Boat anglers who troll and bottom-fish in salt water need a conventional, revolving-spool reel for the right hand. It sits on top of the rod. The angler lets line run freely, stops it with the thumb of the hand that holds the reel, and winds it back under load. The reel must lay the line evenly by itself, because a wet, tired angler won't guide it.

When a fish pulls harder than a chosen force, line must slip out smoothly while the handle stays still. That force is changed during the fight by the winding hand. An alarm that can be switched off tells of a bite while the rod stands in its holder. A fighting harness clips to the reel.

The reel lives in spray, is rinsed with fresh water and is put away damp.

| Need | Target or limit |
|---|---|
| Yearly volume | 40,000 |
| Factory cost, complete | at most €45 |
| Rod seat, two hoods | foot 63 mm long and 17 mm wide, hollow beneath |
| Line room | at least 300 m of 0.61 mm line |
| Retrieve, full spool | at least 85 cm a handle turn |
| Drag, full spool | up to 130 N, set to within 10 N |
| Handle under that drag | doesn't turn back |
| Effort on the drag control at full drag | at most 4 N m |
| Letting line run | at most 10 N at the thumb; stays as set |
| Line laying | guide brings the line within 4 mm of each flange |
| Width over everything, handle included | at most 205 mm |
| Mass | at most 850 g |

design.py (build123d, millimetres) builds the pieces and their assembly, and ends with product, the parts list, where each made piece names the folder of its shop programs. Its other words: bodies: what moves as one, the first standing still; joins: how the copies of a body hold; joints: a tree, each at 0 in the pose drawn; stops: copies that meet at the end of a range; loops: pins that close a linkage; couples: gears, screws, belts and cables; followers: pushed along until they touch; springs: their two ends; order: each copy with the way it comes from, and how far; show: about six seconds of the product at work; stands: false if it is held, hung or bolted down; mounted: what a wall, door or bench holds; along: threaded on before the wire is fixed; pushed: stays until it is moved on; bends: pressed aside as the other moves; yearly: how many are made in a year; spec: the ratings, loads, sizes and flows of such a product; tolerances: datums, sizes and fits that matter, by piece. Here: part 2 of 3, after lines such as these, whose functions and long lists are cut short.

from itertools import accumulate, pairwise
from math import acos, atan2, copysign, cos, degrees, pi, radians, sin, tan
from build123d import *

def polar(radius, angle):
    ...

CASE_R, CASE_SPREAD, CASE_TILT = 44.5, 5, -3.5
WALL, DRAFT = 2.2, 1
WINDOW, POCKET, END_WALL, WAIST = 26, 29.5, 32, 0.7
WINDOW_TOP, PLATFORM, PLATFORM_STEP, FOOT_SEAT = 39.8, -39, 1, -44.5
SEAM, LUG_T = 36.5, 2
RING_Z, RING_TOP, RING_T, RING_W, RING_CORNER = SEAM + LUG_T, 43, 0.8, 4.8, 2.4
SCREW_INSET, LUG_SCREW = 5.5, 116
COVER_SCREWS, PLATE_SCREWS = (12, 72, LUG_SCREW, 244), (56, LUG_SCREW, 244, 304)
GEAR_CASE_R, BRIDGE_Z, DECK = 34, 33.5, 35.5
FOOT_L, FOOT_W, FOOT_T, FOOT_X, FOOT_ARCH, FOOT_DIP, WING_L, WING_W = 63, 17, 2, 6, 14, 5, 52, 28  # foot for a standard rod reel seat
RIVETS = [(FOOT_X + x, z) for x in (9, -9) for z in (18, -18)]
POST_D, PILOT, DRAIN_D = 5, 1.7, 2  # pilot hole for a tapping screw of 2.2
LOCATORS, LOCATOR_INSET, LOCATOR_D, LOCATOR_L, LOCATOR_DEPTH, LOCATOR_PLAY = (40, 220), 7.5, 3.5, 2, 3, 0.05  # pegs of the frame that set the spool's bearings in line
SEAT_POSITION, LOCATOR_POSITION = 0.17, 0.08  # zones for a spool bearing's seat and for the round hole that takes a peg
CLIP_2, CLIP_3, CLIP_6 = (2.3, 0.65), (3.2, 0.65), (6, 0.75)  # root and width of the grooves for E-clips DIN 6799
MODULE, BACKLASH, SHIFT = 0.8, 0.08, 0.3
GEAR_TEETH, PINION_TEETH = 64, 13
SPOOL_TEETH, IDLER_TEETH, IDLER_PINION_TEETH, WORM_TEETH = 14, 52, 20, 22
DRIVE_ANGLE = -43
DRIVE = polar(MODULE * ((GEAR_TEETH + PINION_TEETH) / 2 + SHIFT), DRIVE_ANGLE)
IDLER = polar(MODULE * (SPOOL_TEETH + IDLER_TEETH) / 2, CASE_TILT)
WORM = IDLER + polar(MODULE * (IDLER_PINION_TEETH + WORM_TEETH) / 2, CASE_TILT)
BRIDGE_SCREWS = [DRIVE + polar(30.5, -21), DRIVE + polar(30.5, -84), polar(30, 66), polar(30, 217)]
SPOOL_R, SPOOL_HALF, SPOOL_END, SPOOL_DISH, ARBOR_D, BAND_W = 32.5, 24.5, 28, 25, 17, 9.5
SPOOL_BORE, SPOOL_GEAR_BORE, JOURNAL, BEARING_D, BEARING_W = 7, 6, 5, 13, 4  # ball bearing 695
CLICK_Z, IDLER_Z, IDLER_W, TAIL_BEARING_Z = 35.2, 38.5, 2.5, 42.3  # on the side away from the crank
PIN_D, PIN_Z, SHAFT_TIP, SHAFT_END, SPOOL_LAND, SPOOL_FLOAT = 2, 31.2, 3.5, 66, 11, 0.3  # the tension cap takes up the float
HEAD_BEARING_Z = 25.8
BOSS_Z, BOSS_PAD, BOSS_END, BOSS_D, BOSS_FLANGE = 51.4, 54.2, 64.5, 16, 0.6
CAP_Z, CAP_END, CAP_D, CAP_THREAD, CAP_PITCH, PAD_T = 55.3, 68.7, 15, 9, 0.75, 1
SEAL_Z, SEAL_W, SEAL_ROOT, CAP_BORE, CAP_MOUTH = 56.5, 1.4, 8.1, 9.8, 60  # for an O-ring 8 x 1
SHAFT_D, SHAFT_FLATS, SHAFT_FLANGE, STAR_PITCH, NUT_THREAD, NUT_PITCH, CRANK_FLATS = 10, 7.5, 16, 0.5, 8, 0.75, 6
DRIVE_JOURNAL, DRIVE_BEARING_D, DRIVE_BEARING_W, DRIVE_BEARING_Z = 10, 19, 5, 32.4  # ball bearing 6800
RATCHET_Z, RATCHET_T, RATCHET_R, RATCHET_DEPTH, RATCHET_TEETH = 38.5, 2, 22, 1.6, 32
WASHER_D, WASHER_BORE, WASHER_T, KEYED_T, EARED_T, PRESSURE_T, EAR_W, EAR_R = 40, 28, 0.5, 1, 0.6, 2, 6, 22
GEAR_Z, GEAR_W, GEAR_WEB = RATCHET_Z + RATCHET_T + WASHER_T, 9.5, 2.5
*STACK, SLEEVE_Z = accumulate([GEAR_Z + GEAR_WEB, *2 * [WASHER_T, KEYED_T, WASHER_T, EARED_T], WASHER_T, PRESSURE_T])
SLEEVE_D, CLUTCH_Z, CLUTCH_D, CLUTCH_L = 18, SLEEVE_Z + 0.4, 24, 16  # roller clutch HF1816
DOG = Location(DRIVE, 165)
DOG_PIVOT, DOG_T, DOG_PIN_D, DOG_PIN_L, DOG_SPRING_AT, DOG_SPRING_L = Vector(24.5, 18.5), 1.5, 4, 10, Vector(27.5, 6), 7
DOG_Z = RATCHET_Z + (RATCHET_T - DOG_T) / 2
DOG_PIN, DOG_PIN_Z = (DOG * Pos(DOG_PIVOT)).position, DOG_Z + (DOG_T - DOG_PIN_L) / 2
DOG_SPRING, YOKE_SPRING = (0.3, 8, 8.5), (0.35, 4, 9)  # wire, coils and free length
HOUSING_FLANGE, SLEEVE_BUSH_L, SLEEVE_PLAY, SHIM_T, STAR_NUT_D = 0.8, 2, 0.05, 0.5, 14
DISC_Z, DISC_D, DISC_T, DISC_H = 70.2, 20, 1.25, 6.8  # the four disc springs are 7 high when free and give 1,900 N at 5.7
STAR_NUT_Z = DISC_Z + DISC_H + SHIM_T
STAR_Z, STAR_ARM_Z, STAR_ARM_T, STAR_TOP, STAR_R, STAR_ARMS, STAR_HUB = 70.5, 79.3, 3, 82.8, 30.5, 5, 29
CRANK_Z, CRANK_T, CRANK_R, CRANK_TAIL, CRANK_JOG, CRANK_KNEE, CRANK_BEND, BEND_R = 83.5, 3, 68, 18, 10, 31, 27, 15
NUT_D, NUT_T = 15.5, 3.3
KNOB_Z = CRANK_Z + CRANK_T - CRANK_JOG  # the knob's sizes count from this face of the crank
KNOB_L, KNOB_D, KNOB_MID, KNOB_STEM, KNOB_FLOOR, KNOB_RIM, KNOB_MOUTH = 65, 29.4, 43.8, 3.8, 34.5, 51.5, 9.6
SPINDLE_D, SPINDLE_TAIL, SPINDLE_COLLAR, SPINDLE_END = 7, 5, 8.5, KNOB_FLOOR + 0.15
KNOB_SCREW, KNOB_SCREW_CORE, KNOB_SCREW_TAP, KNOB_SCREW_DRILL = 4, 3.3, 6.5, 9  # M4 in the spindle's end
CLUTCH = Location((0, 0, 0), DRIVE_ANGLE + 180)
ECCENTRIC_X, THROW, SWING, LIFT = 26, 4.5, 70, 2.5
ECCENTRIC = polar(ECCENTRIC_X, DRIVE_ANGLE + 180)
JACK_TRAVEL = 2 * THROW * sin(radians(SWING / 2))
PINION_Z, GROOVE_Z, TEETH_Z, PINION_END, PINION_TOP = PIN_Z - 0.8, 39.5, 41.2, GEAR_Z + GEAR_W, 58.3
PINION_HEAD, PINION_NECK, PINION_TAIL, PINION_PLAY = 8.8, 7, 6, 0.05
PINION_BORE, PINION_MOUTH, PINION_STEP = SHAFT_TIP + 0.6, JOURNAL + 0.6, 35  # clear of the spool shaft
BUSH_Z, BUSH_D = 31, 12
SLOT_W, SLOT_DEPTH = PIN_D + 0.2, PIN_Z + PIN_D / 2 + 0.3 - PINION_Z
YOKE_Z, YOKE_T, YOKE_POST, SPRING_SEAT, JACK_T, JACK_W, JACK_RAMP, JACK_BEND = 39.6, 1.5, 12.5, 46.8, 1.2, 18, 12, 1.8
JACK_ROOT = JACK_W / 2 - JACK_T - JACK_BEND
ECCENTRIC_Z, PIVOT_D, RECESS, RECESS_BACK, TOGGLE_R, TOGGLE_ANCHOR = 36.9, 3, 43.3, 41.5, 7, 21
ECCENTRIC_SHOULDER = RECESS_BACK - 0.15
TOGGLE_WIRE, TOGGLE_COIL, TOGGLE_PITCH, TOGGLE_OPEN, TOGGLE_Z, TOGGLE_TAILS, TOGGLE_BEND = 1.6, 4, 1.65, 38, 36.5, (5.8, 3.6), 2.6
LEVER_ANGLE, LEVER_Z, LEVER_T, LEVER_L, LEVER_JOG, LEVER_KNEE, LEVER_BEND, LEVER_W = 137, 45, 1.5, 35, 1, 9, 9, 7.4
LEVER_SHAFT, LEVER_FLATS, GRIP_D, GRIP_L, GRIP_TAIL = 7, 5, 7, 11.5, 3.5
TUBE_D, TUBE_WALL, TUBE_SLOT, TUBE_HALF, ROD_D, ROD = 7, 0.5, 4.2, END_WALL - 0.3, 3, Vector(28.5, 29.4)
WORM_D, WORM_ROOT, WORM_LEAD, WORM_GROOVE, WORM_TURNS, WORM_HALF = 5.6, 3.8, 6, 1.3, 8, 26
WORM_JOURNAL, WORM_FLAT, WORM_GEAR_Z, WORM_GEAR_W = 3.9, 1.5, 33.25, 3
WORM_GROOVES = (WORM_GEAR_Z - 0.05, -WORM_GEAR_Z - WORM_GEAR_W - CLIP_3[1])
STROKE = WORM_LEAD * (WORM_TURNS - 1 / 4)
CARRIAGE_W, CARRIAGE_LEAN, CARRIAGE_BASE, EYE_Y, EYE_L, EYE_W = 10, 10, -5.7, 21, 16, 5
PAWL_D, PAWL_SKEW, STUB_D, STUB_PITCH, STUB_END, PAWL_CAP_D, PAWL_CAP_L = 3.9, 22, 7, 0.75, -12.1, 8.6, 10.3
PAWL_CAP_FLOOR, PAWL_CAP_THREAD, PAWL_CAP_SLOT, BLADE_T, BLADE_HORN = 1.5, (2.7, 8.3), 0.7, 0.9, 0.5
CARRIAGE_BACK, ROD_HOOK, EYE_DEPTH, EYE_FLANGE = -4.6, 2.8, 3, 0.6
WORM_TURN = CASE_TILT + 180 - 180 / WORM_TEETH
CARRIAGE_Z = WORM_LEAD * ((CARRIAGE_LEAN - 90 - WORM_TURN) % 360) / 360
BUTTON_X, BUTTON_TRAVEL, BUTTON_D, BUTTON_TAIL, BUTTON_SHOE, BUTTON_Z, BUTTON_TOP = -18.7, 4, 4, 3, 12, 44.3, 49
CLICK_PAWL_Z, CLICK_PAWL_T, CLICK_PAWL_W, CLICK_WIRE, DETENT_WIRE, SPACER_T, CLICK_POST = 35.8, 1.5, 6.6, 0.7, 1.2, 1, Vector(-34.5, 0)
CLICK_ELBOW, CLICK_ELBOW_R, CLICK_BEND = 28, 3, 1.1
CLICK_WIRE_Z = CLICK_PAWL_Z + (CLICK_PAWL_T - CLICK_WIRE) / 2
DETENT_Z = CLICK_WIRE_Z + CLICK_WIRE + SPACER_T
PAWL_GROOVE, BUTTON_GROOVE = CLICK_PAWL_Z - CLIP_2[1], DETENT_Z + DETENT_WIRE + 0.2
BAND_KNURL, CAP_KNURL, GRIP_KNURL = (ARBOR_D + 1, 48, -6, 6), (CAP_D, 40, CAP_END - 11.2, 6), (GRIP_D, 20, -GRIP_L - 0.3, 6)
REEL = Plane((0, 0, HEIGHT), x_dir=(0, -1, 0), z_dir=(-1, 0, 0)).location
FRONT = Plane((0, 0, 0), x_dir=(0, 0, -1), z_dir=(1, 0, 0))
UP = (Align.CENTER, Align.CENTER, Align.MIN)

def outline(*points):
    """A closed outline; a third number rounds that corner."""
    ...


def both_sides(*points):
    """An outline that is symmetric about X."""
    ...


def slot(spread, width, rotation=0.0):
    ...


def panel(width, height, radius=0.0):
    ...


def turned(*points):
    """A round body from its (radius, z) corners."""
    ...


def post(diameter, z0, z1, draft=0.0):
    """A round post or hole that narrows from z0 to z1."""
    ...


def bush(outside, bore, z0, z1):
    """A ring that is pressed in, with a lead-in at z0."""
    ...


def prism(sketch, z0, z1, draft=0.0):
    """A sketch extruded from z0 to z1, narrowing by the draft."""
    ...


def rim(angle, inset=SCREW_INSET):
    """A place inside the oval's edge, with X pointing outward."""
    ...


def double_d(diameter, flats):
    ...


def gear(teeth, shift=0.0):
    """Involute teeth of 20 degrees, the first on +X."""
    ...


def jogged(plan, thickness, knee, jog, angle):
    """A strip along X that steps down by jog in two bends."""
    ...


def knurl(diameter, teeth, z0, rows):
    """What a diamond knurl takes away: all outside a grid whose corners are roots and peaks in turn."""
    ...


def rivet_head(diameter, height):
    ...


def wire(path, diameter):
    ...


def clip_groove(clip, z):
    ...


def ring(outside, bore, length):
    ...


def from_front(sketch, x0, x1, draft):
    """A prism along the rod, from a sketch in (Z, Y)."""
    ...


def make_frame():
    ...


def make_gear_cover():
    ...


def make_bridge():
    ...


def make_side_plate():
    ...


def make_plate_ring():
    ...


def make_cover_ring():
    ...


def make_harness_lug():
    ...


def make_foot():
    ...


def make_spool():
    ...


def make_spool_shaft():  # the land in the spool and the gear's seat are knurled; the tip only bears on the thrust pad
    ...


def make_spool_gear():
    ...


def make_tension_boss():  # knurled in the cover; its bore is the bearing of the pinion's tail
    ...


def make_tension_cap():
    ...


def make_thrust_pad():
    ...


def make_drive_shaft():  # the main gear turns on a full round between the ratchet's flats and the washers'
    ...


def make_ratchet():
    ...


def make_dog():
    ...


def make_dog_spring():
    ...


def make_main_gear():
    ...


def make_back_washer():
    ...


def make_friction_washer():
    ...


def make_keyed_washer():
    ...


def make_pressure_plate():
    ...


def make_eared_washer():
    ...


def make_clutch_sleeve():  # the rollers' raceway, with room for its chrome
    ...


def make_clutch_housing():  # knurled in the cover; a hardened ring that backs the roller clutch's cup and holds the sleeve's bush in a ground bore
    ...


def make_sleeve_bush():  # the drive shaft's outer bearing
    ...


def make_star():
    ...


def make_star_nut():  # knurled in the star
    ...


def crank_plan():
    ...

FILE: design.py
def make_crank():
    with BuildPart() as part:
        add(jogged(crank_plan(), CRANK_T, CRANK_KNEE, CRANK_JOG, CRANK_BEND))
        with Locations((-CRANK_TAIL / 2, 0, CRANK_T)):
            Hole(1.25)  # M2.5 for the lock screw
        with Locations((CRANK_R, 0, CRANK_T)):
            Hole(SPINDLE_TAIL / 2 + 0.05)
    return part.part

def make_handle_nut():
    with BuildPart() as part:
        add(turned((NUT_THREAD / 2, 0), (NUT_D / 2, 0), (NUT_D / 2, NUT_T - 0.8), (NUT_D / 2 - 0.3, NUT_T - 0.8), (NUT_D / 2 - 2, NUT_T), (NUT_THREAD / 2, NUT_T)))
        with PolarLocations(CRANK_TAIL / 2, 8):  # the lock screw's head sits in one of these scallops
            Hole(2.6)
    return part.part


def make_knob_spindle():
    r, end = SPINDLE_D / 2, SPINDLE_END
    with BuildPart() as part:
        add(turned((0, -CRANK_T), (SPINDLE_TAIL / 2, -CRANK_T), (SPINDLE_TAIL / 2, 0), (SPINDLE_COLLAR / 2, 0), (SPINDLE_COLLAR / 2, 2, 0.3), (r, 2),
                   (r, end, 0.4), (0, end)))
        add([post(KNOB_SCREW, end, end - KNOB_SCREW_TAP), post(KNOB_SCREW_CORE, end, end - KNOB_SCREW_DRILL)], mode=Mode.SUBTRACT)
        add(Pos(0, 0, -CRANK_T) * rivet_head(SPINDLE_COLLAR, 3).mirror(Plane.XY))
    return part.part


def knob_oval(section):
    """A round body from a (radius, z) section, drawn out along X to the knob's oval."""
    with BuildPart() as part:
        with BuildSketch(Plane.YZ):
            add(section)
        revolve()
    return scale(part.part, (KNOB_L / KNOB_D, 1, 1), about=(0, 0, 0), mode=Mode.PRIVATE)


def knob_round(less=0.0):
    with BuildSketch() as sketch, Locations((0, KNOB_MID)):
        Circle(KNOB_D / 2 - less)
        split(bisect_by=Plane.YZ)
    return sketch.sketch


KNOB_CUP = [(0, KNOB_FLOOR - 1.8), (7.2, KNOB_FLOOR - 1.8), (10.9, KNOB_MID - 1, 6), (11.2, KNOB_RIM)]


def knob_stem():
    return post(10, KNOB_FLOOR - 1, 2.15, 0.9)


def make_knob_core():
    with BuildPart() as part:
        add([knob_oval(outline(*KNOB_CUP, (KNOB_MOUTH, KNOB_RIM), (KNOB_MOUTH - 0.3, KNOB_MID - 0.7, 4.4), (6.2, KNOB_FLOOR), (0, KNOB_FLOOR))), knob_stem()])
        add(post(SPINDLE_D + 0.2, 0, KNOB_MID), mode=Mode.SUBTRACT)
    return part.part


def knob_outside():
    groove = [(KNOB_MOUTH + 0.95, KNOB_RIM), (KNOB_MOUTH + 0.95, KNOB_RIM + 1.3), (KNOB_MOUTH + 0.75, KNOB_RIM + 2)]  # room for the cap's gate
    with BuildPart() as part:
        add(knob_oval(knob_round() - outline((0, KNOB_RIM), *groove, (KNOB_MOUTH + 0.9, 60), (0, 60))))
        add(turned((0, KNOB_STEM), (5.4, KNOB_STEM), (7.3, KNOB_FLOOR), (0, KNOB_FLOOR)))
        fillet(part.edges(Select.NEW), 3.5)
    return part.part


def make_knob_grip():
    with BuildPart() as part:
        add(knob_outside())
        add(knob_oval(outline(*KNOB_CUP, (0, KNOB_RIM))), mode=Mode.SUBTRACT)
        add(knob_stem(), mode=Mode.SUBTRACT)
    return part.part


def make_knob_cap():
    plug = outline((0, KNOB_RIM - 2.5), (KNOB_MOUTH - 0.13, KNOB_RIM - 2.5), (KNOB_MOUTH - 0.05, KNOB_RIM), (KNOB_MOUTH + 0.66, KNOB_RIM), (KNOB_MOUTH + 0.58, 60), (0, 60))
    hollow = knob_round(1.8) & outline((0, KNOB_MID), (KNOB_MOUTH - 1.1, KNOB_MID), (KNOB_MOUTH - 1.5, 60), (0, 60))
    return knob_oval((knob_round() & plug) - hollow)


# ---- Free-spool clutch

def make_pinion():
    with BuildPart() as part:
        add([post(PINION_HEAD - PINION_PLAY, PINION_Z, GROOVE_Z), post(PINION_NECK, GROOVE_Z, TEETH_Z), prism(gear(PINION_TEETH, SHIFT), TEETH_Z, PINION_END),
             post(PINION_TAIL - PINION_PLAY, PINION_END, PINION_TOP)])
        with Locations((0, 0, PINION_Z)):
            Box(SLOT_W, 12, SLOT_DEPTH, align=UP, mode=Mode.SUBTRACT)
        add([post(PINION_MOUTH, PINION_Z, PINION_STEP), post(PINION_BORE, PINION_STEP, PINION_TOP)], mode=Mode.SUBTRACT)
    return part.part


def make_pinion_bush():
    return bush(BUSH_D, PINION_HEAD, BUSH_Z, DECK - 0.1)


def make_yoke():
    with BuildPart() as part:
        with BuildSketch():
            Circle(6.3)
            Rectangle(4, 2 * YOKE_POST)
            with Locations((-12, 0)):
                Rectangle(20, 20, mode=Mode.SUBTRACT)
            with Locations((-5, 0)):
                SlotCenterToCenter(10, PINION_NECK + 0.2, mode=Mode.SUBTRACT)
            with GridLocations(1, 2 * YOKE_POST, 1, 2):
                Circle(3.5)
                Circle(1.6, mode=Mode.SUBTRACT)
        extrude(amount=YOKE_T)
    return part.part


def make_yoke_spring():
    return ring(4.4, 4.4 - 2 * YOKE_SPRING[0], SPRING_SEAT - YOKE_Z - YOKE_T)


def jack_plan():
    """The head passes beside the eccentric's pivot, and its fork takes the pin."""
    x, half, edge, top = ECCENTRIC_X + JACK_TRAVEL / 2, JACK_ROOT, PIVOT_D / 2 + 1, THROW + 4.8
    with BuildSketch() as sketch:
        add(outline((0, -half), (JACK_RAMP + 2.5, -half, 1), (x - 7.5, edge, 3), (x + 4.6, edge, 1), (x + 4.6, top, 2), (x - 7, top, 2), (x - 10, half, 2), (0, half)))
        SlotCenterToCenter(2 * JACK_TRAVEL + 0.4, PINION_HEAD + 0.6, mode=Mode.SUBTRACT)
        with Locations((x, edge)):
            SlotCenterToCenter(2 * (THROW + 0.1 - edge), 3.15, rotation=90, mode=Mode.SUBTRACT)
    return sketch.sketch


def jack_ramp():
    """One ramp, in (X, height above the bridge)."""
    rest = YOKE_Z - DECK
    return [(0, rest - 0.8), (2.3, rest), (6.7, rest + LIFT), (JACK_RAMP, rest + LIFT)]


def make_jack():
    half = JACK_W / 2
    with BuildPart() as part:
        with BuildSketch(Plane.YZ):
            add(outline((JACK_ROOT - 0.5, 0), (half, 0, JACK_BEND + JACK_T), (half, 8), (half - JACK_T, 8), (half - JACK_T, JACK_T, JACK_BEND), (JACK_ROOT - 0.5, JACK_T)))
            mirror(about=Plane.YZ)
        extrude(amount=JACK_RAMP)
        with BuildSketch(Plane.XZ):
            add(outline((0, 0), *jack_ramp(), (JACK_RAMP, 0)))
        extrude(amount=JACK_W, both=True, mode=Mode.INTERSECT)
        extrude(jack_plan(), JACK_T)
    return part.part


PIN_ANGLE = DRIVE_ANGLE + 270 - SWING / 2 - LEVER_ANGLE  # of the eccentric's pin, from the lever


def make_eccentric():
    shoulder, arm = ECCENTRIC_SHOULDER, ECCENTRIC_Z + 1.5
    with BuildPart() as part:
        with BuildSketch(Location((0, 0, ECCENTRIC_Z), PIN_ANGLE)):
            with Locations(((THROW - TOGGLE_R) / 2, 0)):
                SlotCenterToCenter(THROW + TOGGLE_R, 4.6)
            with Locations((-TOGGLE_R, 0)):
                Circle(TOGGLE_WIRE / 2 + 0.15, mode=Mode.SUBTRACT)
        extrude(amount=arm - ECCENTRIC_Z)
        add([post(8.8, ECCENTRIC_Z, shoulder, 0.6), post(LEVER_SHAFT, shoulder, LEVER_Z), prism(double_d(LEVER_SHAFT, LEVER_FLATS), LEVER_Z, LEVER_Z + LEVER_T - 0.1)])
        with Locations(polar(THROW, PIN_ANGLE)):
            add(post(3, DECK + 0.25, ECCENTRIC_Z))
        add([post(PIVOT_D + 0.15, ECCENTRIC_Z, shoulder), post(3, shoulder, LEVER_Z + LEVER_T)], mode=Mode.SUBTRACT)
    return part.part

TOGGLE_TIP = ECCENTRIC - polar(TOGGLE_R, PIN_ANGLE + LEVER_ANGLE)
TOGGLE_FOOT = (CLUTCH * Pos(ECCENTRIC_X, -TOGGLE_ANCHOR)).position
TOGGLE_WIND = 900 - TOGGLE_OPEN
TOGGLE_LEG = (TOGGLE_TIP - TOGGLE_FOOT).length / 2 / sin(radians(TOGGLE_OPEN / 2)) - TOGGLE_COIL / tan(radians(TOGGLE_OPEN / 2))


def toggle_path():
    """From the tail in the bridge, round the coil, to the tail in the eccentric."""
    rise = TOGGLE_PITCH * TOGGLE_WIND / 360
    with BuildLine() as path:
        FilletPolyline((0, 0, -TOGGLE_TAILS[0]), (0, 0, 0), (TOGGLE_LEG, 0, 0), radius=TOGGLE_BEND)
        coil = Helix(TOGGLE_PITCH, rise, TOGGLE_COIL, lefthand=True, mode=Mode.PRIVATE).rotate(Axis.Z, 90).translate((TOGGLE_LEG, -TOGGLE_COIL))
        add(coil)
        tip = coil @ 1 + polar(TOGGLE_LEG, -TOGGLE_WIND)
        FilletPolyline(coil @ 1, tip, tip - Vector(0, 0, TOGGLE_TAILS[1]), radius=TOGGLE_BEND)
    return path.wire()


def make_toggle_spring():
    return wire(toggle_path(), TOGGLE_WIRE)


def lever_plan():
    with BuildSketch() as sketch:
        add(both_sides((LEVER_L + LEVER_W / 2, LEVER_W / 2, 3.6), (0, LEVER_W / 2)))
        Circle(6)
        add(double_d(LEVER_SHAFT + 0.1, LEVER_FLATS + 0.1), mode=Mode.SUBTRACT)
        with Locations((LEVER_L, 0)):
            Circle(GRIP_TAIL / 2 + 0.05, mode=Mode.SUBTRACT)
    return sketch.sketch


def make_lever():
    return jogged(lever_plan(), LEVER_T, LEVER_KNEE, LEVER_JOG, LEVER_BEND)


def lever_grip_blank():
    r = GRIP_D / 2
    with BuildPart() as part:
        add(turned((0, -GRIP_L), (r - 0.5, -GRIP_L), (r, 0.5 - GRIP_L), (r, -0.5), (r - 0.5, 0), (GRIP_TAIL / 2, 0), (GRIP_TAIL / 2, LEVER_T), (0, LEVER_T)))
        with Locations((0, 0, LEVER_T)):
            add(rivet_head(GRIP_D - 0.6, 2))
    return part.part


def make_lever_grip():
    return lever_grip_blank() - knurl(*GRIP_KNURL)


# ---- Level wind

def worm_land(*rows):
    """What stands between the grooves, from rows of (angle, lower z, upper z) on one side."""
    with BuildPart() as part:
        for start, end in pairwise(rows):
            for k in range(7):
                angle, low, high = (a + (b - a) * k / 6 for a, b in zip(start, end))
                with BuildSketch(Plane.XZ.rotated((0, 0, angle))), Locations(((WORM_D + WORM_ROOT) / 4, (low + high) / 2)):
                    Rectangle((WORM_D - WORM_ROOT) / 2 + 0.6, high - low)
            loft()
        mirror(about=Plane.XZ)
        Cylinder(WORM_D / 2, 2 * WORM_HALF, rotation=(0, 0, 180), mode=Mode.INTERSECT)
    return part.part


def make_worm():
    quarter, flank, side, r = WORM_LEAD / 4, (WORM_LEAD - WORM_GROOVE) / 2, WORM_GROOVE / 2, WORM_JOURNAL / 2
    last, point = WORM_LEAD * (WORM_TURNS - 1) / 2, (90 * (flank - 0.02) / quarter, -0.02, 0.02)
    diamond = worm_land((0, -flank, flank), point)
    # Over the last quarter turn the lead is halved, which turns the pawl round
    turning = worm_land((0, last - flank, STROKE / 2 - side), (90, last - flank + quarter, last + flank - quarter), (point[0], last - 0.02, last + 0.02))
    end = worm_land((0, STROKE / 2 + side, WORM_HALF + 1), (90, last + quarter + side, WORM_HALF + 1), (180, last + side, WORM_HALF + 1))
    head, tail = WORM_GEAR_Z + 1.6, -WORM_GEAR_Z - WORM_GEAR_W - 1.6
    with BuildPart() as part:
        add(turned((0, tail), (r - 0.2, tail), (r, tail + 0.2), (r, -WORM_HALF), (WORM_ROOT / 2, -WORM_HALF), (WORM_ROOT / 2, WORM_HALF), (r, WORM_HALF),
                   (r, head - 0.2), (r - 0.2, head), (0, head)))
        add([Location((0, 0, 2 * quarter * k), 180 * (k + 1)) * diamond for k in range(2 - WORM_TURNS, WORM_TURNS - 1)]
            + [Rot(flip, 0, 0) * land for flip in (0, 180) for land in (turning, end)])
        add([clip_groove(CLIP_3, z) for z in WORM_GROOVES], mode=Mode.SUBTRACT)
        with Locations((0, WORM_FLAT + 1, tail)):
            Box(6, 2, -WORM_GEAR_Z + 0.1 - tail, align=UP, mode=Mode.SUBTRACT)
    return part.part


def make_worm_bush():
    with BuildPart() as part:
        add([post(TUBE_D - 2 * TUBE_WALL - 0.05, WORM_HALF + 0.3 - END_WALL, 0), post(9, 0, 1)])
        Hole(WORM_JOURNAL / 2 + 0.1)
    return part.part


def make_worm_gear():
    with BuildPart() as part:
        extrude(gear(WORM_TEETH), WORM_GEAR_W)
        with BuildSketch():
            Circle(WORM_JOURNAL / 2 + 0.04)
            split(bisect_by=Plane.XZ.offset(-WORM_FLAT - 0.04))
        extrude(amount=WORM_GEAR_W, mode=Mode.SUBTRACT)
    return part.part


def make_idler():
    with BuildPart() as part:
        add([prism(gear(IDLER_PINION_TEETH), WORM_GEAR_Z + 0.2, IDLER_Z), prism(gear(IDLER_TEETH, -SHIFT), IDLER_Z, IDLER_Z + IDLER_W)])
        add(turned((4.1, WORM_GEAR_Z), (5.8, WORM_GEAR_Z), (5.6, IDLER_Z), (4.3, IDLER_Z)), mode=Mode.SUBTRACT)
        Hole(POST_D / 2 + 0.05)
    return part.part


def make_guard_tube():
    with BuildPart() as part:
        with BuildSketch():
            Circle(TUBE_D / 2)
            Circle(TUBE_D / 2 - TUBE_WALL, mode=Mode.SUBTRACT)
            Rectangle(TUBE_SLOT, TUBE_D, align=(Align.CENTER, Align.MAX), mode=Mode.SUBTRACT)
        extrude(amount=TUBE_HALF, both=True)
    return part.part


def make_guide_rod():
    return post(ROD_D, 0.4 - RING_Z, BRIDGE_Z - 0.4)


def carriage_front():
    half, top = CARRIAGE_W / 2, (ROD - WORM).rotate(Axis.Z, -CARRIAGE_LEAN).Y + 3.6
    return Rot(0, 0, 90) * both_sides((CARRIAGE_BASE, half), (top - 8.5, half, 6), (top - 4.5, half - 1.3, 6), (top + 0.1, half - 1.8))


def eye_slot(grow=0.0):
    return Pos(0, EYE_Y) * slot(EYE_L - EYE_W, EYE_W + 2 * grow, 90)


def make_carriage():
    """About the worm's axis, with the pawl's bore along -Y. The head keeps above the line from a full spool."""
    (x, y, _), floor = (ROD - WORM).rotate(Axis.Z, -CARRIAGE_LEAN), CARRIAGE_BACK + EYE_DEPTH - 0.1
    with BuildPart() as part:
        with BuildSketch():
            add(outline((-5.4, CARRIAGE_BASE), (5.4, CARRIAGE_BASE), (5.6, 4, 5), (0, 12, 3), (-0.5, y - 2, 6), (x + 1.5, y + 3.6, 3), (x - ROD_HOOK, y + 3.3, 2.5),
                        (x - ROD_HOOK, y - ROD_HOOK, 2.7), (CARRIAGE_BACK, y - ROD_HOOK, 1), (CARRIAGE_BACK, 8), (-5.6, 4)))
            Circle(TUBE_D / 2 + 0.1, mode=Mode.SUBTRACT)
            with Locations((x, y)):
                Circle(ROD_D / 2 + 0.12, mode=Mode.SUBTRACT)
        extrude(amount=CARRIAGE_W / 2, both=True)
        add(from_front(carriage_front(), 10, -20, 0), mode=Mode.INTERSECT)
        add(from_front(eye_slot(), 10, -10, 0), mode=Mode.SUBTRACT)
        for depth, width, length, drop in ((floor, EYE_W + 0.6, EYE_L + 0.6, 0), (0.2, 8.2, 22, 0.7), (4, 8.6, 23, 1)):  # the scoop round the eye
            with BuildSketch(FRONT.offset(depth)), Locations((0, EYE_Y - drop)):
                SlotOverall(length, width, rotation=90)
        loft(ruled=True, mode=Mode.SUBTRACT)
        add(from_front(Pos(0, 7.3) * panel(5.8, 4, 0.8), -7, -1.5, DRAFT), mode=Mode.SUBTRACT)  # cored from behind
        with Locations(Rot(-90, 0, 0)):
            add(post(STUB_D, CARRIAGE_BASE, STUB_END))  # its thread is turned, not moulded
            add(post(PAWL_D + 0.15, 0, STUB_END), mode=Mode.SUBTRACT)
    return part.part


def make_line_eye():  # its flared flange stands behind the carriage, so that the line touches only steel
    with BuildPart() as part:
        extrude(Pos(0, -EYE_Y) * eye_slot(-0.05), EYE_DEPTH)
        extrude(Pos(0, -EYE_Y) * eye_slot(0.5), -EYE_FLANGE)
        extrude(Pos(0, -EYE_Y) * eye_slot(-0.75), EYE_DEPTH, both=True, mode=Mode.SUBTRACT)
        for end, radius in ((0, 1), (-1, 0.5)):
            fillet(part.faces().sort_by(Axis.Z)[end].inner_wires()[0].edges(), radius)
    return part.part


def make_follower_pawl():  # the blade's horns are pointed, to pass the worm's points at the crossings
    shoulder, tip = -WORM_D / 2 - 0.1, PAWL_D / 2 - 0.01
    with BuildPart() as part:
        add(prism(both_sides((tip, 0.03), (tip - BLADE_HORN, BLADE_T / 2), (BLADE_HORN - tip, BLADE_T / 2), (-tip, 0.03)), shoulder, -1.6))
        Cylinder(WORM_ROOT / 2 + 0.2, PAWL_D, rotation=(90, 0, 0), mode=Mode.SUBTRACT)
        add(post(PAWL_D, shoulder, CARRIAGE_BASE - PAWL_CAP_L + PAWL_CAP_FLOOR + 0.1, 0.6))
    return part.part


def make_pawl_cap():
    r, thread, core, (low, high) = PAWL_CAP_D / 2, STUB_D / 2, (STUB_D - STUB_PITCH) / 2, PAWL_CAP_THREAD
    with BuildPart() as part:
        add(turned((0, 0), (r - 0.4, 0), (r, 0.4), (r, PAWL_CAP_L), (thread + 0.15, PAWL_CAP_L), (thread + 0.15, high), (thread, high),
                   (thread, low), (core, low), (core, PAWL_CAP_FLOOR), (0, PAWL_CAP_FLOOR)))
        Box(1, PAWL_CAP_D + 1, PAWL_CAP_SLOT, align=UP, mode=Mode.SUBTRACT)
    return part.part


# ---- Clicker

def make_click_button():
    """A stepped head for the fingertip on a flat shoe, a stem for the detent, and a tail for the pawl."""
    r, tail, shoe, end, shoulder = BUTTON_D / 2, BUTTON_TAIL / 2, BUTTON_SHOE / 2, PAWL_GROOVE - 0.9, CLICK_PAWL_Z + CLICK_PAWL_T + 0.1
    with BuildPart() as part:
        add(turned((0, end), (tail, end), (tail, shoulder), (r, shoulder), (r, BUTTON_Z), (shoe, BUTTON_Z), (shoe, BUTTON_Z + 1), (0, BUTTON_Z + 1)))
        add([post(4 + 2 * k, BUTTON_Z + 1, BUTTON_TOP - 0.5 * k) for k in range(3)])
        add([clip_groove(CLIP_2, PAWL_GROOVE), clip_groove(CLIP_3, BUTTON_GROOVE)], mode=Mode.SUBTRACT)
    return part.part


def make_click_pawl():
    half = CLICK_PAWL_W / 2
    with BuildPart() as part:
        with BuildSketch():
            add(both_sides((6, 0.45, 0.4), (3.2, 1.3, 1), (1.5, half, 1), (-8.5, half, 0.8)))
            Circle(BUTTON_TAIL / 2 + 0.06, mode=Mode.SUBTRACT)
        extrude(amount=CLICK_PAWL_T)
    return part.part


def hairpin(diameter, radius, *corners):
    """A wire that runs from its tip through the corners, round the post, and out again on the other side."""
    loop = (POST_D + diameter) / 2
    with BuildLine() as path:
        FilletPolyline(*corners, (0, loop), radius=radius)
        CenterArc((0, 0), loop, 90, 90)
        mirror(about=Plane.XZ)
    return path.wire()


def click_spring_path():
    kink, y = BUTTON_X - 1 - CLICK_POST.X, CLICK_PAWL_W / 2 - 0.65
    return hairpin(CLICK_WIRE, (CLICK_BEND, CLICK_ELBOW_R, CLICK_BEND), (kink + 1.9, y + 2.7), (kink, y), (1.2, CLICK_ELBOW), (1.2, (POST_D + CLICK_WIRE) / 2))


def detent_spring_path():
    """Its waist lies midway between the button's two places."""
    waist, loop = BUTTON_X + BUTTON_TRAVEL / 2 - CLICK_POST.X, (POST_D + DETENT_WIRE) / 2
    return hairpin(DETENT_WIRE, 1.8, (waist + 2.7, 3.8), (waist, 1.55), (waist - 1.9, loop))


def make_click_spring():
    return wire(click_spring_path(), CLICK_WIRE)


def make_detent_spring():
    return wire(detent_spring_path(), DETENT_WIRE)


# ---- Bought parts

def screw(diameter, length, head, height, point=0.3):
    r = diameter / 2
    with BuildPart() as part:
        add(turned((0, -length), (r - min(point, 0.9), -length), (r, point - length), (r, 0), (head / 2, 0), (head / 2, height * (0.15 if height < 1.5 else 0.45)),
                   (head * 0.33, height * 0.87, head / 3), (0.15 * head, height), (0, height)))
        with BuildSketch(Plane.XY.offset(height)):
            if height < 1.5:
                RegularPolygon(0.75, 6, major_radius=False)
            else:
                with PolarLocations(0, 2, 0, 180):
                    Rectangle(head / 2, 0.6)
        extrude(amount=-0.6 * height, mode=Mode.SUBTRACT)
    return part.part


def rivet(grip):
    with BuildPart() as part:
        with BuildSketch(Plane.XZ):
            with BuildLine():
                Polyline((2.6, 0), (1.5, 0), (1.5, -grip), (2.6, -grip))
                RadiusArc((2.6, -grip), (0, -grip - 1.8), 2.8)
                Line((0, -grip - 1.8), (0, 1.8))
                RadiusArc((0, 1.8), (2.6, 0), 2.8)
            make_face()
        revolve()
    return part.part


def e_clip(groove, outside, thickness):
    with BuildPart() as part:
        add(ring(outside, groove, thickness))
        Box(outside, 0.87 * groove, 3, align=(Align.MIN, Align.CENTER, Align.CENTER), mode=Mode.SUBTRACT)
    return part.part


def at(place=Vector(), z=0.0, turn=0.0, flip=False):
    """A copy's place from reel coordinates; flipped, it points away from the crank, with z counted that way."""
    return REEL * Location(Vector(place) + Vector(0, 0, -z if flip else z), turn) * Rot(180 * flip, 0, 0)


def point(place, z=0.0):
    return at(place, z).position


O = Vector()
KNOB = DRIVE + Vector(0, CRANK_R)
CARRIAGE = at(WORM, CARRIAGE_Z, CARRIAGE_LEAN)
CLUTCH_TURN = DRIVE_ANGLE + 180
YOKE_POSTS = [polar(side * YOKE_POST, CLUTCH_TURN + 90) for side in (1, -1)]
TOGGLE_TURN = degrees(atan2(TOGGLE_TIP.Y - TOGGLE_FOOT.Y, TOGGLE_TIP.X - TOGGLE_FOOT.X)) + 90 - TOGGLE_OPEN / 2

if __name__ == "__main__":
    lug, worm_bush, washer, yoke_spring = make_harness_lug(), make_worm_bush(), make_friction_washer(), make_yoke_spring()
    inner, outer = ring(7.6, JOURNAL, BEARING_W), ring(BEARING_D, 8, BEARING_W)
    insert, plate_screw = turned((1.25, -4), (1.75, -4), (1.75, 0), (1.25, 0)), screw(2.5, 10, 4.7, 1.4)
    case_screw, post_screw, post_washer = screw(2.2, 9.5, 4.2, 1.8, 1.8), screw(2.2, 6.5, 4.2, 1.8, 1.8), ring(7, 3.2, 0.5)
    small_clip, front_rivet, rear_rivet = e_clip(3.2, 7, 0.6), rivet(PLATFORM - PLATFORM_STEP - FOOT_SEAT + FOOT_T), rivet(PLATFORM - FOOT_SEAT + FOOT_T)
    dish, pair, edge = DISC_H / 4 - DISC_T, DISC_H / 2, DISC_D / 2
    disc_springs = turned((5.1, 0), (edge, dish), (edge, pair - dish), (5.2, pair), (edge, pair + dish), (edge, DISC_H - dish), (5.1, DISC_H), (5.1, DISC_H - DISC_T),
                          (edge - 0.1, 1.5 * pair), (5.1, pair + DISC_T), (5.1, pair - DISC_T), (edge - 0.1, pair / 2), (5.1, DISC_T))
    bearings = at(O, HEAD_BEARING_Z), at(O, TAIL_BEARING_Z, flip=True)
    keyed_washer, eared_washer = make_keyed_washer(), make_eared_washer()
    assembly = Compound(children=[
        REEL * make_frame(),  # Frame-1
        REEL * make_foot(),  # Foot-1
        *[REEL * Location((x, PLATFORM - PLATFORM_STEP, z), (-90, 0, 0)) * front_rivet for x, z in RIVETS[:2]],  # Front rivet
        *[REEL * Location((x, PLATFORM, z), (-90, 0, 0)) * rear_rivet for x, z in RIVETS[2:]],  # Rear rivet
        *[at(rim(a).position, SEAM) * insert for a in COVER_SCREWS],  # Insert
        *[at(rim(a).position, SEAM if a == LUG_SCREW else RING_Z, flip=True) * insert for a in PLATE_SCREWS],  # Insert
        *[at(O, z) * lug for z in (SEAM, -RING_Z)],  # Harness lug
        REEL * make_side_plate(),  # Side plate-1
        REEL * make_plate_ring(),  # Plate ring-1
        REEL * make_bridge(),  # Bridge-1
        REEL * make_gear_cover(),  # Gear cover-1
        REEL * make_cover_ring(),  # Cover ring-1
        *[at(rim(a).position, RING_TOP) * plate_screw for a in COVER_SCREWS],  # Plate screw
        *[at(rim(a).position, RING_TOP, flip=True) * plate_screw for a in PLATE_SCREWS],  # Plate screw
        *[at(p, -BRIDGE_Z, flip=True) * case_screw for p in BRIDGE_SCREWS],  # Bridge screw
        REEL * make_spool(),  # Spool-1
        at(turn=DRIVE_ANGLE) * make_spool_shaft(),  # Spool shaft-1
        at(O, PIN_Z, DRIVE_ANGLE) * Rot(90, 0, 0) * Pos(0, 0, -4) * ring(PIN_D, 0.9, 8),  # Cross pin-1
        at(O, CLICK_Z, CASE_TILT + 180 / SPOOL_TEETH, True) * make_spool_gear(),  # Spool gear-1
        *[p * inner for p in bearings],  # Bearing inner ring
        *[p * outer for p in bearings],  # Bearing outer ring
        REEL * make_tension_boss(),  # Tension boss-1
        at(O, SEAL_Z) * Torus(4.5, 0.5),  # O-ring-1
        REEL * make_tension_cap(),  # Tension cap-1
        at(O, SHAFT_END) * make_thrust_pad(),  # Thrust pad-1
        at(DRIVE, 0, 90) * make_drive_shaft(),  # Drive shaft-1
        at(DRIVE, DRIVE_BEARING_Z) * ring(12.9, DRIVE_JOURNAL, DRIVE_BEARING_W),  # Drive bearing inner ring-1
        at(DRIVE, DRIVE_BEARING_Z) * ring(DRIVE_BEARING_D, 13.3, DRIVE_BEARING_W),  # Drive bearing outer ring-1
        at(DRIVE, DRIVE_BEARING_Z - 0.7, 180) * e_clip(6, 12, 0.7),  # Shaft clip-1
        at(DRIVE, RATCHET_Z, 90) * make_ratchet(),  # Ratchet-1

        at(DOG_PIN, DOG_PIN_Z) * post(DOG_PIN_D, 0, DOG_PIN_L),  # Dog pin-1
        REEL * DOG * Pos(0, 0, DOG_Z) * make_dog(),  # Dog-1
        REEL * DOG * Location(DOG_SPRING_AT + Vector(0, 0, DOG_Z + DOG_T / 2), (0, 90, 0)) * make_dog_spring(),  # Dog spring-1
        *[p * post_washer for p in (at(IDLER, -WORM_GEAR_Z), at(CLICK_POST, -CLICK_WIRE_Z))],  # Post washer
        *[p * post_screw for p in (at(IDLER, 0.5 - WORM_GEAR_Z), at(CLICK_POST, 0.5 - CLICK_WIRE_Z))],  # Post screw
        at(DRIVE, GEAR_Z, CLUTCH_TURN + 180 / GEAR_TEETH) * make_main_gear(),  # Main gear-1
        at(DRIVE, GEAR_Z - WASHER_T) * make_back_washer(),  # Back washer-1
        *[at(DRIVE, z) * washer for z in STACK[::2]],  # Friction washer
        *[at(DRIVE, z, 90) * keyed_washer for z in STACK[1:-1:4]],  # Keyed washer
        *[at(DRIVE, z, CLUTCH_TURN + 180 / GEAR_TEETH) * eared_washer for z in STACK[3::4]],  # Eared washer
        at(DRIVE, STACK[-1], 90) * make_pressure_plate(),  # Pressure plate-1
        at(DRIVE, SLEEVE_Z, 90) * make_clutch_sleeve(),  # Clutch sleeve-1
        at(DRIVE, CLUTCH_Z) * ring(CLUTCH_D, SLEEVE_D, CLUTCH_L),  # Roller clutch-1
        at(DRIVE, CLUTCH_Z + CLUTCH_L) * make_sleeve_bush(),  # Sleeve bush-1
        at(DRIVE) * make_clutch_housing(),  # Clutch housing-1
        at(DRIVE, DISC_Z) * disc_springs,  # Disc springs-1
        at(DRIVE, DISC_Z + DISC_H) * ring(16, SHAFT_D + 0.1, SHIM_T),  # Star shim-1
        at(DRIVE, 0, 90) * make_star(),  # Star-1
        at(DRIVE) * make_star_nut(),  # Star nut-1
        at(DRIVE, CRANK_Z, 90) * make_crank(),  # Crank-1
        at(DRIVE, CRANK_Z + CRANK_T) * make_handle_nut(),  # Handle nut-1
        at(DRIVE - Vector(0, CRANK_TAIL / 2), CRANK_Z + CRANK_T) * screw(2.5, 3, 5, 2.1),  # Lock screw-1
        at(KNOB, KNOB_Z) * make_knob_spindle(),  # Knob spindle-1
        at(KNOB, KNOB_Z + SPINDLE_END) * ring(9, 4.3, 0.8),  # Knob washer-1
        at(KNOB, KNOB_Z + SPINDLE_END + 0.8) * screw(KNOB_SCREW, 6, 8, 3.1),  # Knob screw-1
        at(KNOB, KNOB_Z, 90) * make_knob_core(),  # Knob core-1
        at(KNOB, KNOB_Z, 90) * make_knob_grip(),  # Knob grip-1
        at(KNOB, KNOB_Z, 90) * make_knob_cap(),  # Knob cap-1
        at(turn=DRIVE_ANGLE) * make_pinion(),  # Pinion-1
        REEL * make_pinion_bush(),  # Pinion bush-1
        at(O, YOKE_Z, CLUTCH_TURN) * make_yoke(),  # Yoke-1
        *[at(p, YOKE_Z + YOKE_T) * yoke_spring for p in YOKE_POSTS],  # Yoke spring
        at(O, DECK, CLUTCH_TURN) * make_jack(),  # Jack-1
        at(ECCENTRIC, 0, LEVER_ANGLE) * make_eccentric(),  # Eccentric-1
        at(TOGGLE_FOOT, TOGGLE_Z, TOGGLE_TURN) * make_toggle_spring(),  # Toggle spring-1
        at(ECCENTRIC, LEVER_Z, LEVER_ANGLE) * make_lever(),  # Lever-1
        at(ECCENTRIC + polar(LEVER_L, LEVER_ANGLE), LEVER_Z - LEVER_JOG) * make_lever_grip(),  # Lever grip-1
        at(ECCENTRIC, LEVER_Z + LEVER_T) * post_washer,  # Lever washer-1
        at(ECCENTRIC, LEVER_Z + LEVER_T + 0.5) * screw(3, 5, 5.6, 2.4),  # Lever screw-1
        at(WORM, 0, CARRIAGE_LEAN) * make_guard_tube(),  # Guard tube-1
        at(ROD) * make_guide_rod(),  # Guide rod-1
        *[at(WORM, END_WALL, flip=flip) * worm_bush for flip in (False, True)],  # Worm bush
        at(WORM, 0, WORM_TURN) * make_worm(),  # Worm-1
        at(WORM, -WORM_GEAR_Z - WORM_GEAR_W, WORM_TURN) * make_worm_gear(),  # Worm gear-1
        *[at(WORM, z + 0.03, WORM_TURN + 90) * small_clip for z in WORM_GROOVES],  # Clip
        at(IDLER, 0, CASE_TILT, True) * make_idler(),  # Idler-1
        CARRIAGE * make_carriage(),  # Carriage-1
        CARRIAGE * Location((CARRIAGE_BACK, EYE_Y, 0), (0, 90, 0)) * make_line_eye(),  # Line eye-1
        CARRIAGE * Rot(-90, 0, 0) * Rot(0, 0, -PAWL_SKEW) * make_follower_pawl(),  # Follower pawl-1
        CARRIAGE * Location((0, CARRIAGE_BASE - PAWL_CAP_L, 0), (-90, 0, 30)) * make_pawl_cap(),  # Pawl cap-1
        at((BUTTON_X, 0), flip=True) * make_click_button(),  # Click button-1
        at((BUTTON_X, 0), CLICK_PAWL_Z, flip=True) * make_click_pawl(),  # Click pawl-1
        at((BUTTON_X, 0), PAWL_GROOVE + 0.03, 90, True) * e_clip(2.3, 6, 0.6),  # Pawl clip-1
        at((BUTTON_X, 0), BUTTON_GROOVE + 0.03, 90, True) * small_clip,  # Clip-3
        at(CLICK_POST, CLICK_WIRE_Z + CLICK_WIRE / 2, flip=True) * make_click_spring(),  # Click spring-1
        at(CLICK_POST, -DETENT_Z) * ring(10, 5.3, SPACER_T),  # Spring spacer-1
        at(CLICK_POST, DETENT_Z + DETENT_WIRE / 2, flip=True) * make_detent_spring(),  # Detent spring-1
    ])

BLACK, GUNMETAL, STEEL = "#26262b plastic", "#4d4c42 metal", "stainless steel"
HARD, SPRING = "stainless steel 420", "stainless spring steel 301"
MADE = {
    ("PA6-GF30", BLACK): ["Frame", "Side plate", "Bridge", "Gear cover", "Carriage", "Knob core", "Knob cap"],
    ("TPE", "#2b2b30 rubber"): ["Knob grip"],
    ("acetal (POM)", "white plastic"): ["Idler", "Worm gear", "Worm bush"],
    ("fabric", "black fabric"): ["Friction washer", "Back washer"],  # hard, resin-bonded carbon weave
    ("PET", "black plastic"): ["Thrust pad"],
    ("aluminium 5052-H32", GUNMETAL): ["Plate ring", "Cover ring"],
    ("aluminium 6061-T6", GUNMETAL): ["Spool", "Star", "Tension cap"],
    ("phosphor bronze", "bronze"): ["Main gear", "Pinion bush", "Sleeve bush"],
    ("phosphor bronze", GUNMETAL): ["Tension boss"],
    ("brass C360", "brass"): ["Star nut"],
    ("stainless steel 316", STEEL): ["Harness lug", "Guard tube", "Knob spindle"],
    ("stainless steel 304", GUNMETAL): ["Lever grip"],
    ("stainless steel 303", GUNMETAL): ["Pawl cap"],
    ("stainless steel 303", STEEL): ["Worm", "Click button"],
    (HARD, "#c8a064 metal"): ["Line eye"],  # its colour is a titanium nitride coat
    (HARD, GUNMETAL): ["Crank", "Clutch housing"],
    (HARD, STEEL): ["Spool shaft", "Drive shaft", "Pinion", "Ratchet", "Dog", "Jack", "Eccentric", "Follower pawl", "Click pawl"],
    ("bearing steel 100Cr6", "chrome"): ["Clutch sleeve"],
    ("sintered stainless steel", STEEL): ["Spool gear", "Handle nut"],
    (SPRING, GUNMETAL): ["Lever"],
    (SPRING, STEEL): ["Foot", "Guide rod", "Keyed washer", "Eared washer", "Pressure plate", "Yoke", "Toggle spring", "Click spring", "Detent spring", "Dog spring", "Yoke spring"],
}
BOUGHT = {
    ("stainless steel 316", STEEL): {
        "Front rivet": f"RIVET 3x{PLATFORM - PLATFORM_STEP - FOOT_SEAT + FOOT_T:g}", "Rear rivet": f"RIVET 3x{PLATFORM - FOOT_SEAT + FOOT_T:g}",
        "Bridge screw": "TAPPING 2.2x9.5", "Post screw": "TAPPING 2.2x6.5", "Post washer": "ISO7089 M3", "Knob washer": "ISO7089 M4", "Spring spacer": "ISO7089 M5",
        "Plate screw": "ISO7380 M2.5x10", "Lock screw": "ISO7045 M2.5x3", "Lever screw": "ISO7045 M3x5", "Knob screw": "ISO7045 M4x6"},  # these four have a locking patch
    (HARD, STEEL): {
        "Bearing inner ring": "BEARING 695", "Bearing outer ring": "BEARING 695", "Drive bearing inner ring": "BEARING 6800", "Drive bearing outer ring": "BEARING 6800",
        "Roller clutch": "one-way roller clutch bearing HF1816, 18 x 24 x 16", "Cross pin": "coiled spring pin ISO 8748 2 x 8", "Dog pin": "hardened dowel pin ISO 8734 4 x 10"},
    (SPRING, STEEL): {
        "Clip": "DIN6799 3.2", "Pawl clip": "DIN6799 2.3", "Shaft clip": "DIN6799 6", "Lever washer": "DIN137 M3", "Star shim": "PTFE-faced steel thrust washer 10 x 16 x 0.5",
        "Disc springs": "four disc springs DIN 2093 20 x 10.2 x 1.25, in series"},
    ("brass", "brass"): {"Insert": "INSERT M2.5x4"},
    ("rubber NBR", "black rubber"): {"O-ring": "ORING 8x1"},
}
PIECES = {name: {"folder": name.lower().replace(" ", "_"), "material": material, "finish": finish} for (material, finish), names in MADE.items() for name in names}
PIECES |= {name: {"bought": size, "material": material, "finish": finish} for (material, finish), sizes in BOUGHT.items() for name, size in sizes.items()}
for name in ("Toggle spring", "Click spring", "Detent spring"):
    PIECES[name]["flexible"] = True
for name in ("Knob spindle", "Lever grip"):
    PIECES[name]["set"] = True
for name, male, diameter, pitch, z0, z1 in (
        ("Drive shaft", True, SHAFT_D, STAR_PITCH, STAR_NUT_Z - 3, CRANK_Z), ("Star nut", False, SHAFT_D, STAR_PITCH, STAR_NUT_Z, STAR_TOP),
        ("Knob spindle", False, KNOB_SCREW, 0.7, SPINDLE_END, SPINDLE_END - KNOB_SCREW_TAP),
        ("Drive shaft", True, NUT_THREAD, NUT_PITCH, CRANK_Z + 2, CRANK_Z + CRANK_T + NUT_T), ("Handle nut", False, NUT_THREAD, NUT_PITCH, 0, NUT_T),
        ("Tension boss", True, CAP_THREAD, CAP_PITCH, SEAL_Z + 3, BOSS_END), ("Tension cap", False, CAP_THREAD, CAP_PITCH, CAP_MOUTH, SHAFT_END - 0.2),
        ("Pawl cap", False, STUB_D, STUB_PITCH, *PAWL_CAP_THREAD)):
    PIECES[name].setdefault("threads", []).append({"male": male, "d": diameter, "pitch": pitch, "from": [0, 0, z0], "to": [0, 0, z1]})
PIECES["Carriage"]["threads"] = [{"male": True, "d": STUB_D, "pitch": STUB_PITCH, "from": [0, CARRIAGE_BASE - 1.2, 0], "to": [0, STUB_END, 0]}]

DRAG, LINE_R = 146, SPOOL_R - 1.5  # newtons on the line of a full spool, about three turns of the star from no drag
STAR_OFF, STAR_FULL = (360 * travel / STAR_PITCH for travel in (STAR_TOP - CRANK_Z, DISC_H - 4 * DISC_T))  # against the crank, and with the disc springs flat
LEFT, RIGHT = [-1, 0, 0], [1, 0, 0]  # toward the crank, and away from it


def way(angle):
    return [0, -cos(radians(angle)), sin(radians(angle))]


def copies(name, *numbers):
    return [f"{name}-{n}" for n in numbers]


def put(direction, travel, *names):
    """One step for each name or list of names."""
    return [{"put": [n] if isinstance(n, str) else n, "from": direction, "travel": travel} for n in names]


def group(name, first, *steps):
    return {"group": name, "steps": [{"put": [first]}, *steps]}


def bearing(n):
    return [f"Bearing inner ring-{n}", f"Bearing outer ring-{n}"]


def hinge(name, on, place, **more):
    return {"name": name, "type": "hinge", "on": on, "moves": name, "at": point(place), "axis": RIGHT} | more


def seat_tolerance(face, seat):
    """A spool bearing's seat, and the round hole for the frame's peg, which is reamed in a jig that centres on the seat."""
    peg = rim(LOCATORS[0], LOCATOR_INSET)
    rest, centre, hole = (peg * Pos(3, 0, face)).position, [0, 0, seat], peg.position + Vector(0, 0, face + copysign(1.2, face))
    return {"datums": [rest, centre, hole], "features": [{"at": centre, "position": SEAT_POSITION}, {"at": hole, "size": "H9", "position": LOCATOR_POSITION}]}


def slide(name, on, place, axis, travel, **more):
    return {"name": name, "type": "slide", "on": on, "moves": name, "at": place, "axis": axis, "range": travel} | more


product = {
    "name": "Level-wind star-drag sea reel", "yearly": 40000, "pieces": PIECES, "stands": False, "mounted": ["Foot-1"],
    "bodies": {
        "frame": ["Frame-1"],
        "crank": ["Drive shaft-1", "Shaft clip-1", "Drive bearing inner ring-1", "Ratchet-1", *copies("Keyed washer", 1, 2), "Pressure plate-1", "Clutch sleeve-1",
                  "Crank-1", "Handle nut-1", "Lock screw-1", "Knob spindle-1", "Knob washer-1", "Knob screw-1"],
        "gear": ["Main gear-1", *copies("Eared washer", 1, 2), "Back washer-1", *copies("Friction washer", 1, 2, 3, 4, 5)],  # the carbon washers float
        "star": ["Star-1", "Star nut-1", "Star shim-1"], "knob": ["Knob core-1", "Knob grip-1", "Knob cap-1"], "dog": ["Dog-1"],
        "spool": ["Spool-1", "Spool shaft-1", "Cross pin-1", "Spool gear-1", *copies("Bearing inner ring", 1, 2)],
        "pinion": ["Pinion-1"], "yoke": ["Yoke-1"], "jack": ["Jack-1"], "lever": ["Eccentric-1", "Lever-1", "Lever grip-1", "Lever washer-1", "Lever screw-1"],
        "idler": ["Idler-1"], "worm": ["Worm-1", "Worm gear-1", *copies("Clip", 1, 2)],
        "carriage": ["Carriage-1", "Line eye-1", "Pawl cap-1"], "pawl": ["Follower pawl-1"],
        "tension": ["Tension cap-1", "Thrust pad-1"], "clicker": ["Click button-1", "Clip-3", "Pawl clip-1"], "click": ["Click pawl-1"],
    },
    "joins": [
        ["Spool shaft-1", "Spool-1", "press"], ["Spool gear-1", "Spool shaft-1", "press"], ["Cross pin-1", "Spool shaft-1", "press"],
        *[[f"Insert-{n}", "Frame-1", "press"] for n in range(1, 9)],  # knurled, and melted in
        ["Bearing outer ring-2", "Side plate-1", "press"], ["Drive bearing outer ring-1", "Bridge-1", "press"], ["Pinion bush-1", "Bridge-1", "press"],
        ["Sleeve bush-1", "Clutch housing-1", "press"], ["Star nut-1", "Star-1", "press"],
        ["Roller clutch-1", "Clutch housing-1", "press"], ["Clutch housing-1", "Gear cover-1", "press"], ["Tension boss-1", "Gear cover-1", "press"],
        ["Knob grip-1", "Knob core-1", "overmould"], ["Knob cap-1", "Knob core-1", "glue"], ["Line eye-1", "Carriage-1", "glue"],
        ["Knob spindle-1", "Crank-1", "stake"], ["Lever grip-1", "Lever-1", "stake"],
    ],
    "joints": [
        # Cranking turns gear and crank as one, and the drag lets them slip. Roller clutch and dog keep the crank from turning back, so line
        # that is pulled off is given as the gear turning back while the drag joint holds the crank still
        hinge("crank", "frame", DRIVE, moves="gear"), hinge("drag", "gear", DRIVE, moves="crank", holds_by=["Friction washer-5", "Pressure plate-1"]),
        hinge("star", "crank", DRIVE, type="screw", pitch=STAR_PITCH, range=[STAR_OFF, STAR_FULL], holds_by=["Disc springs-1", "Star shim-1"]),
        hinge("knob", "crank", KNOB), hinge("dog", "frame", DOG_PIN, range=[-10, 0]),
        hinge("spool", "frame", O), hinge("idler", "frame", IDLER), hinge("worm", "frame", WORM),
        slide("carriage", "frame", CARRIAGE.position, RIGHT, [CARRIAGE_Z - STROKE / 2, CARRIAGE_Z + STROKE / 2]),
        hinge("pawl", "carriage", WORM, at=CARRIAGE.position, axis=way(CARRIAGE_LEAN + 90), range=[-5, 2 * PAWL_SKEW + 5]),
        hinge("lever", "frame", ECCENTRIC, axis=LEFT, range=[0, SWING], holds_by=["Toggle spring-1", "Eccentric-1"]),
        slide("jack", "frame", point(O, DECK), way(DRIVE_ANGLE), [0, JACK_TRAVEL]),
        slide("yoke", "frame", point(O, YOKE_Z), LEFT, [0, LIFT]), slide("pinion", "spool", point(O, PINION_Z), LEFT, [0, LIFT]),
        hinge("tension", "frame", O, type="screw", pitch=CAP_PITCH, range=[-2160, 0], comes_out=True, holds_by=["O-ring-1", "Tension cap-1"]),
        slide("clicker", "frame", point((BUTTON_X, 0), -BUTTON_Z), way(0), [0, BUTTON_TRAVEL], holds_by=["Detent spring-1", "Click button-1"]),
        hinge("click", "clicker", (BUTTON_X, 0), range=[-35, 35], holds_by=["Click spring-1", "Click pawl-1"]),  # slid in, each click tooth flicks it
    ],
    "stops": [
        *[{"joint": "lever", "at": end, "between": ["Lever-1", "Gear cover-1"]} for end in (0, SWING)],
        *[{"joint": "clicker", "at": end, "between": ["Click button-1", "Side plate-1"]} for end in (0, BUTTON_TRAVEL)],
        {"joint": "star", "at": STAR_OFF, "between": ["Star-1", "Crank-1"]}, {"joint": "tension", "at": 0, "between": ["Thrust pad-1", "Spool shaft-1"]},
    ],

    "loops": [{"between": ["jack", "lever"], "type": "slot", "at": point(ECCENTRIC + polar(THROW, PIN_ANGLE + LEVER_ANGLE), DECK + 0.5), "axis": RIGHT, "along": way(CLUTCH_TURN + 90)}],
    "couples": [
        # The pinion drives the spool by its slot, and lets it run free while the lever is thrown
        {"follows": "spool", "drive": "crank", "ratio": -GEAR_TEETH / PINION_TEETH, "between": ["Pinion-1", "Main gear-1"]},
        {"follows": "pinion", "drive": "yoke", "ratio": 1, "between": ["Pinion-1", "Yoke-1"]},
        {"follows": "idler", "drive": "spool", "ratio": -SPOOL_TEETH / IDLER_TEETH, "between": ["Idler-1", "Spool gear-1"]},
        {"follows": "worm", "drive": "idler", "ratio": -IDLER_PINION_TEETH / WORM_TEETH, "between": ["Worm gear-1", "Idler-1"]},
        # One stroke of the guide; at each end the pawl swivels into the groove of the other hand, and the guide runs back
        {"follows": "carriage", "drive": "worm", "ratio": -WORM_LEAD / 360, "between": ["Follower pawl-1", "Worm-1"]},
    ],
    "followers": [
        {"joint": "dog", "between": ["Dog-1", "Ratchet-1"], "toward": 1},
        {"joint": "yoke", "between": ["Yoke-1", "Jack-1"], "toward": -1},
        {"joint": "pawl", "between": ["Follower pawl-1", "Worm-1"], "pushed": True},
    ],
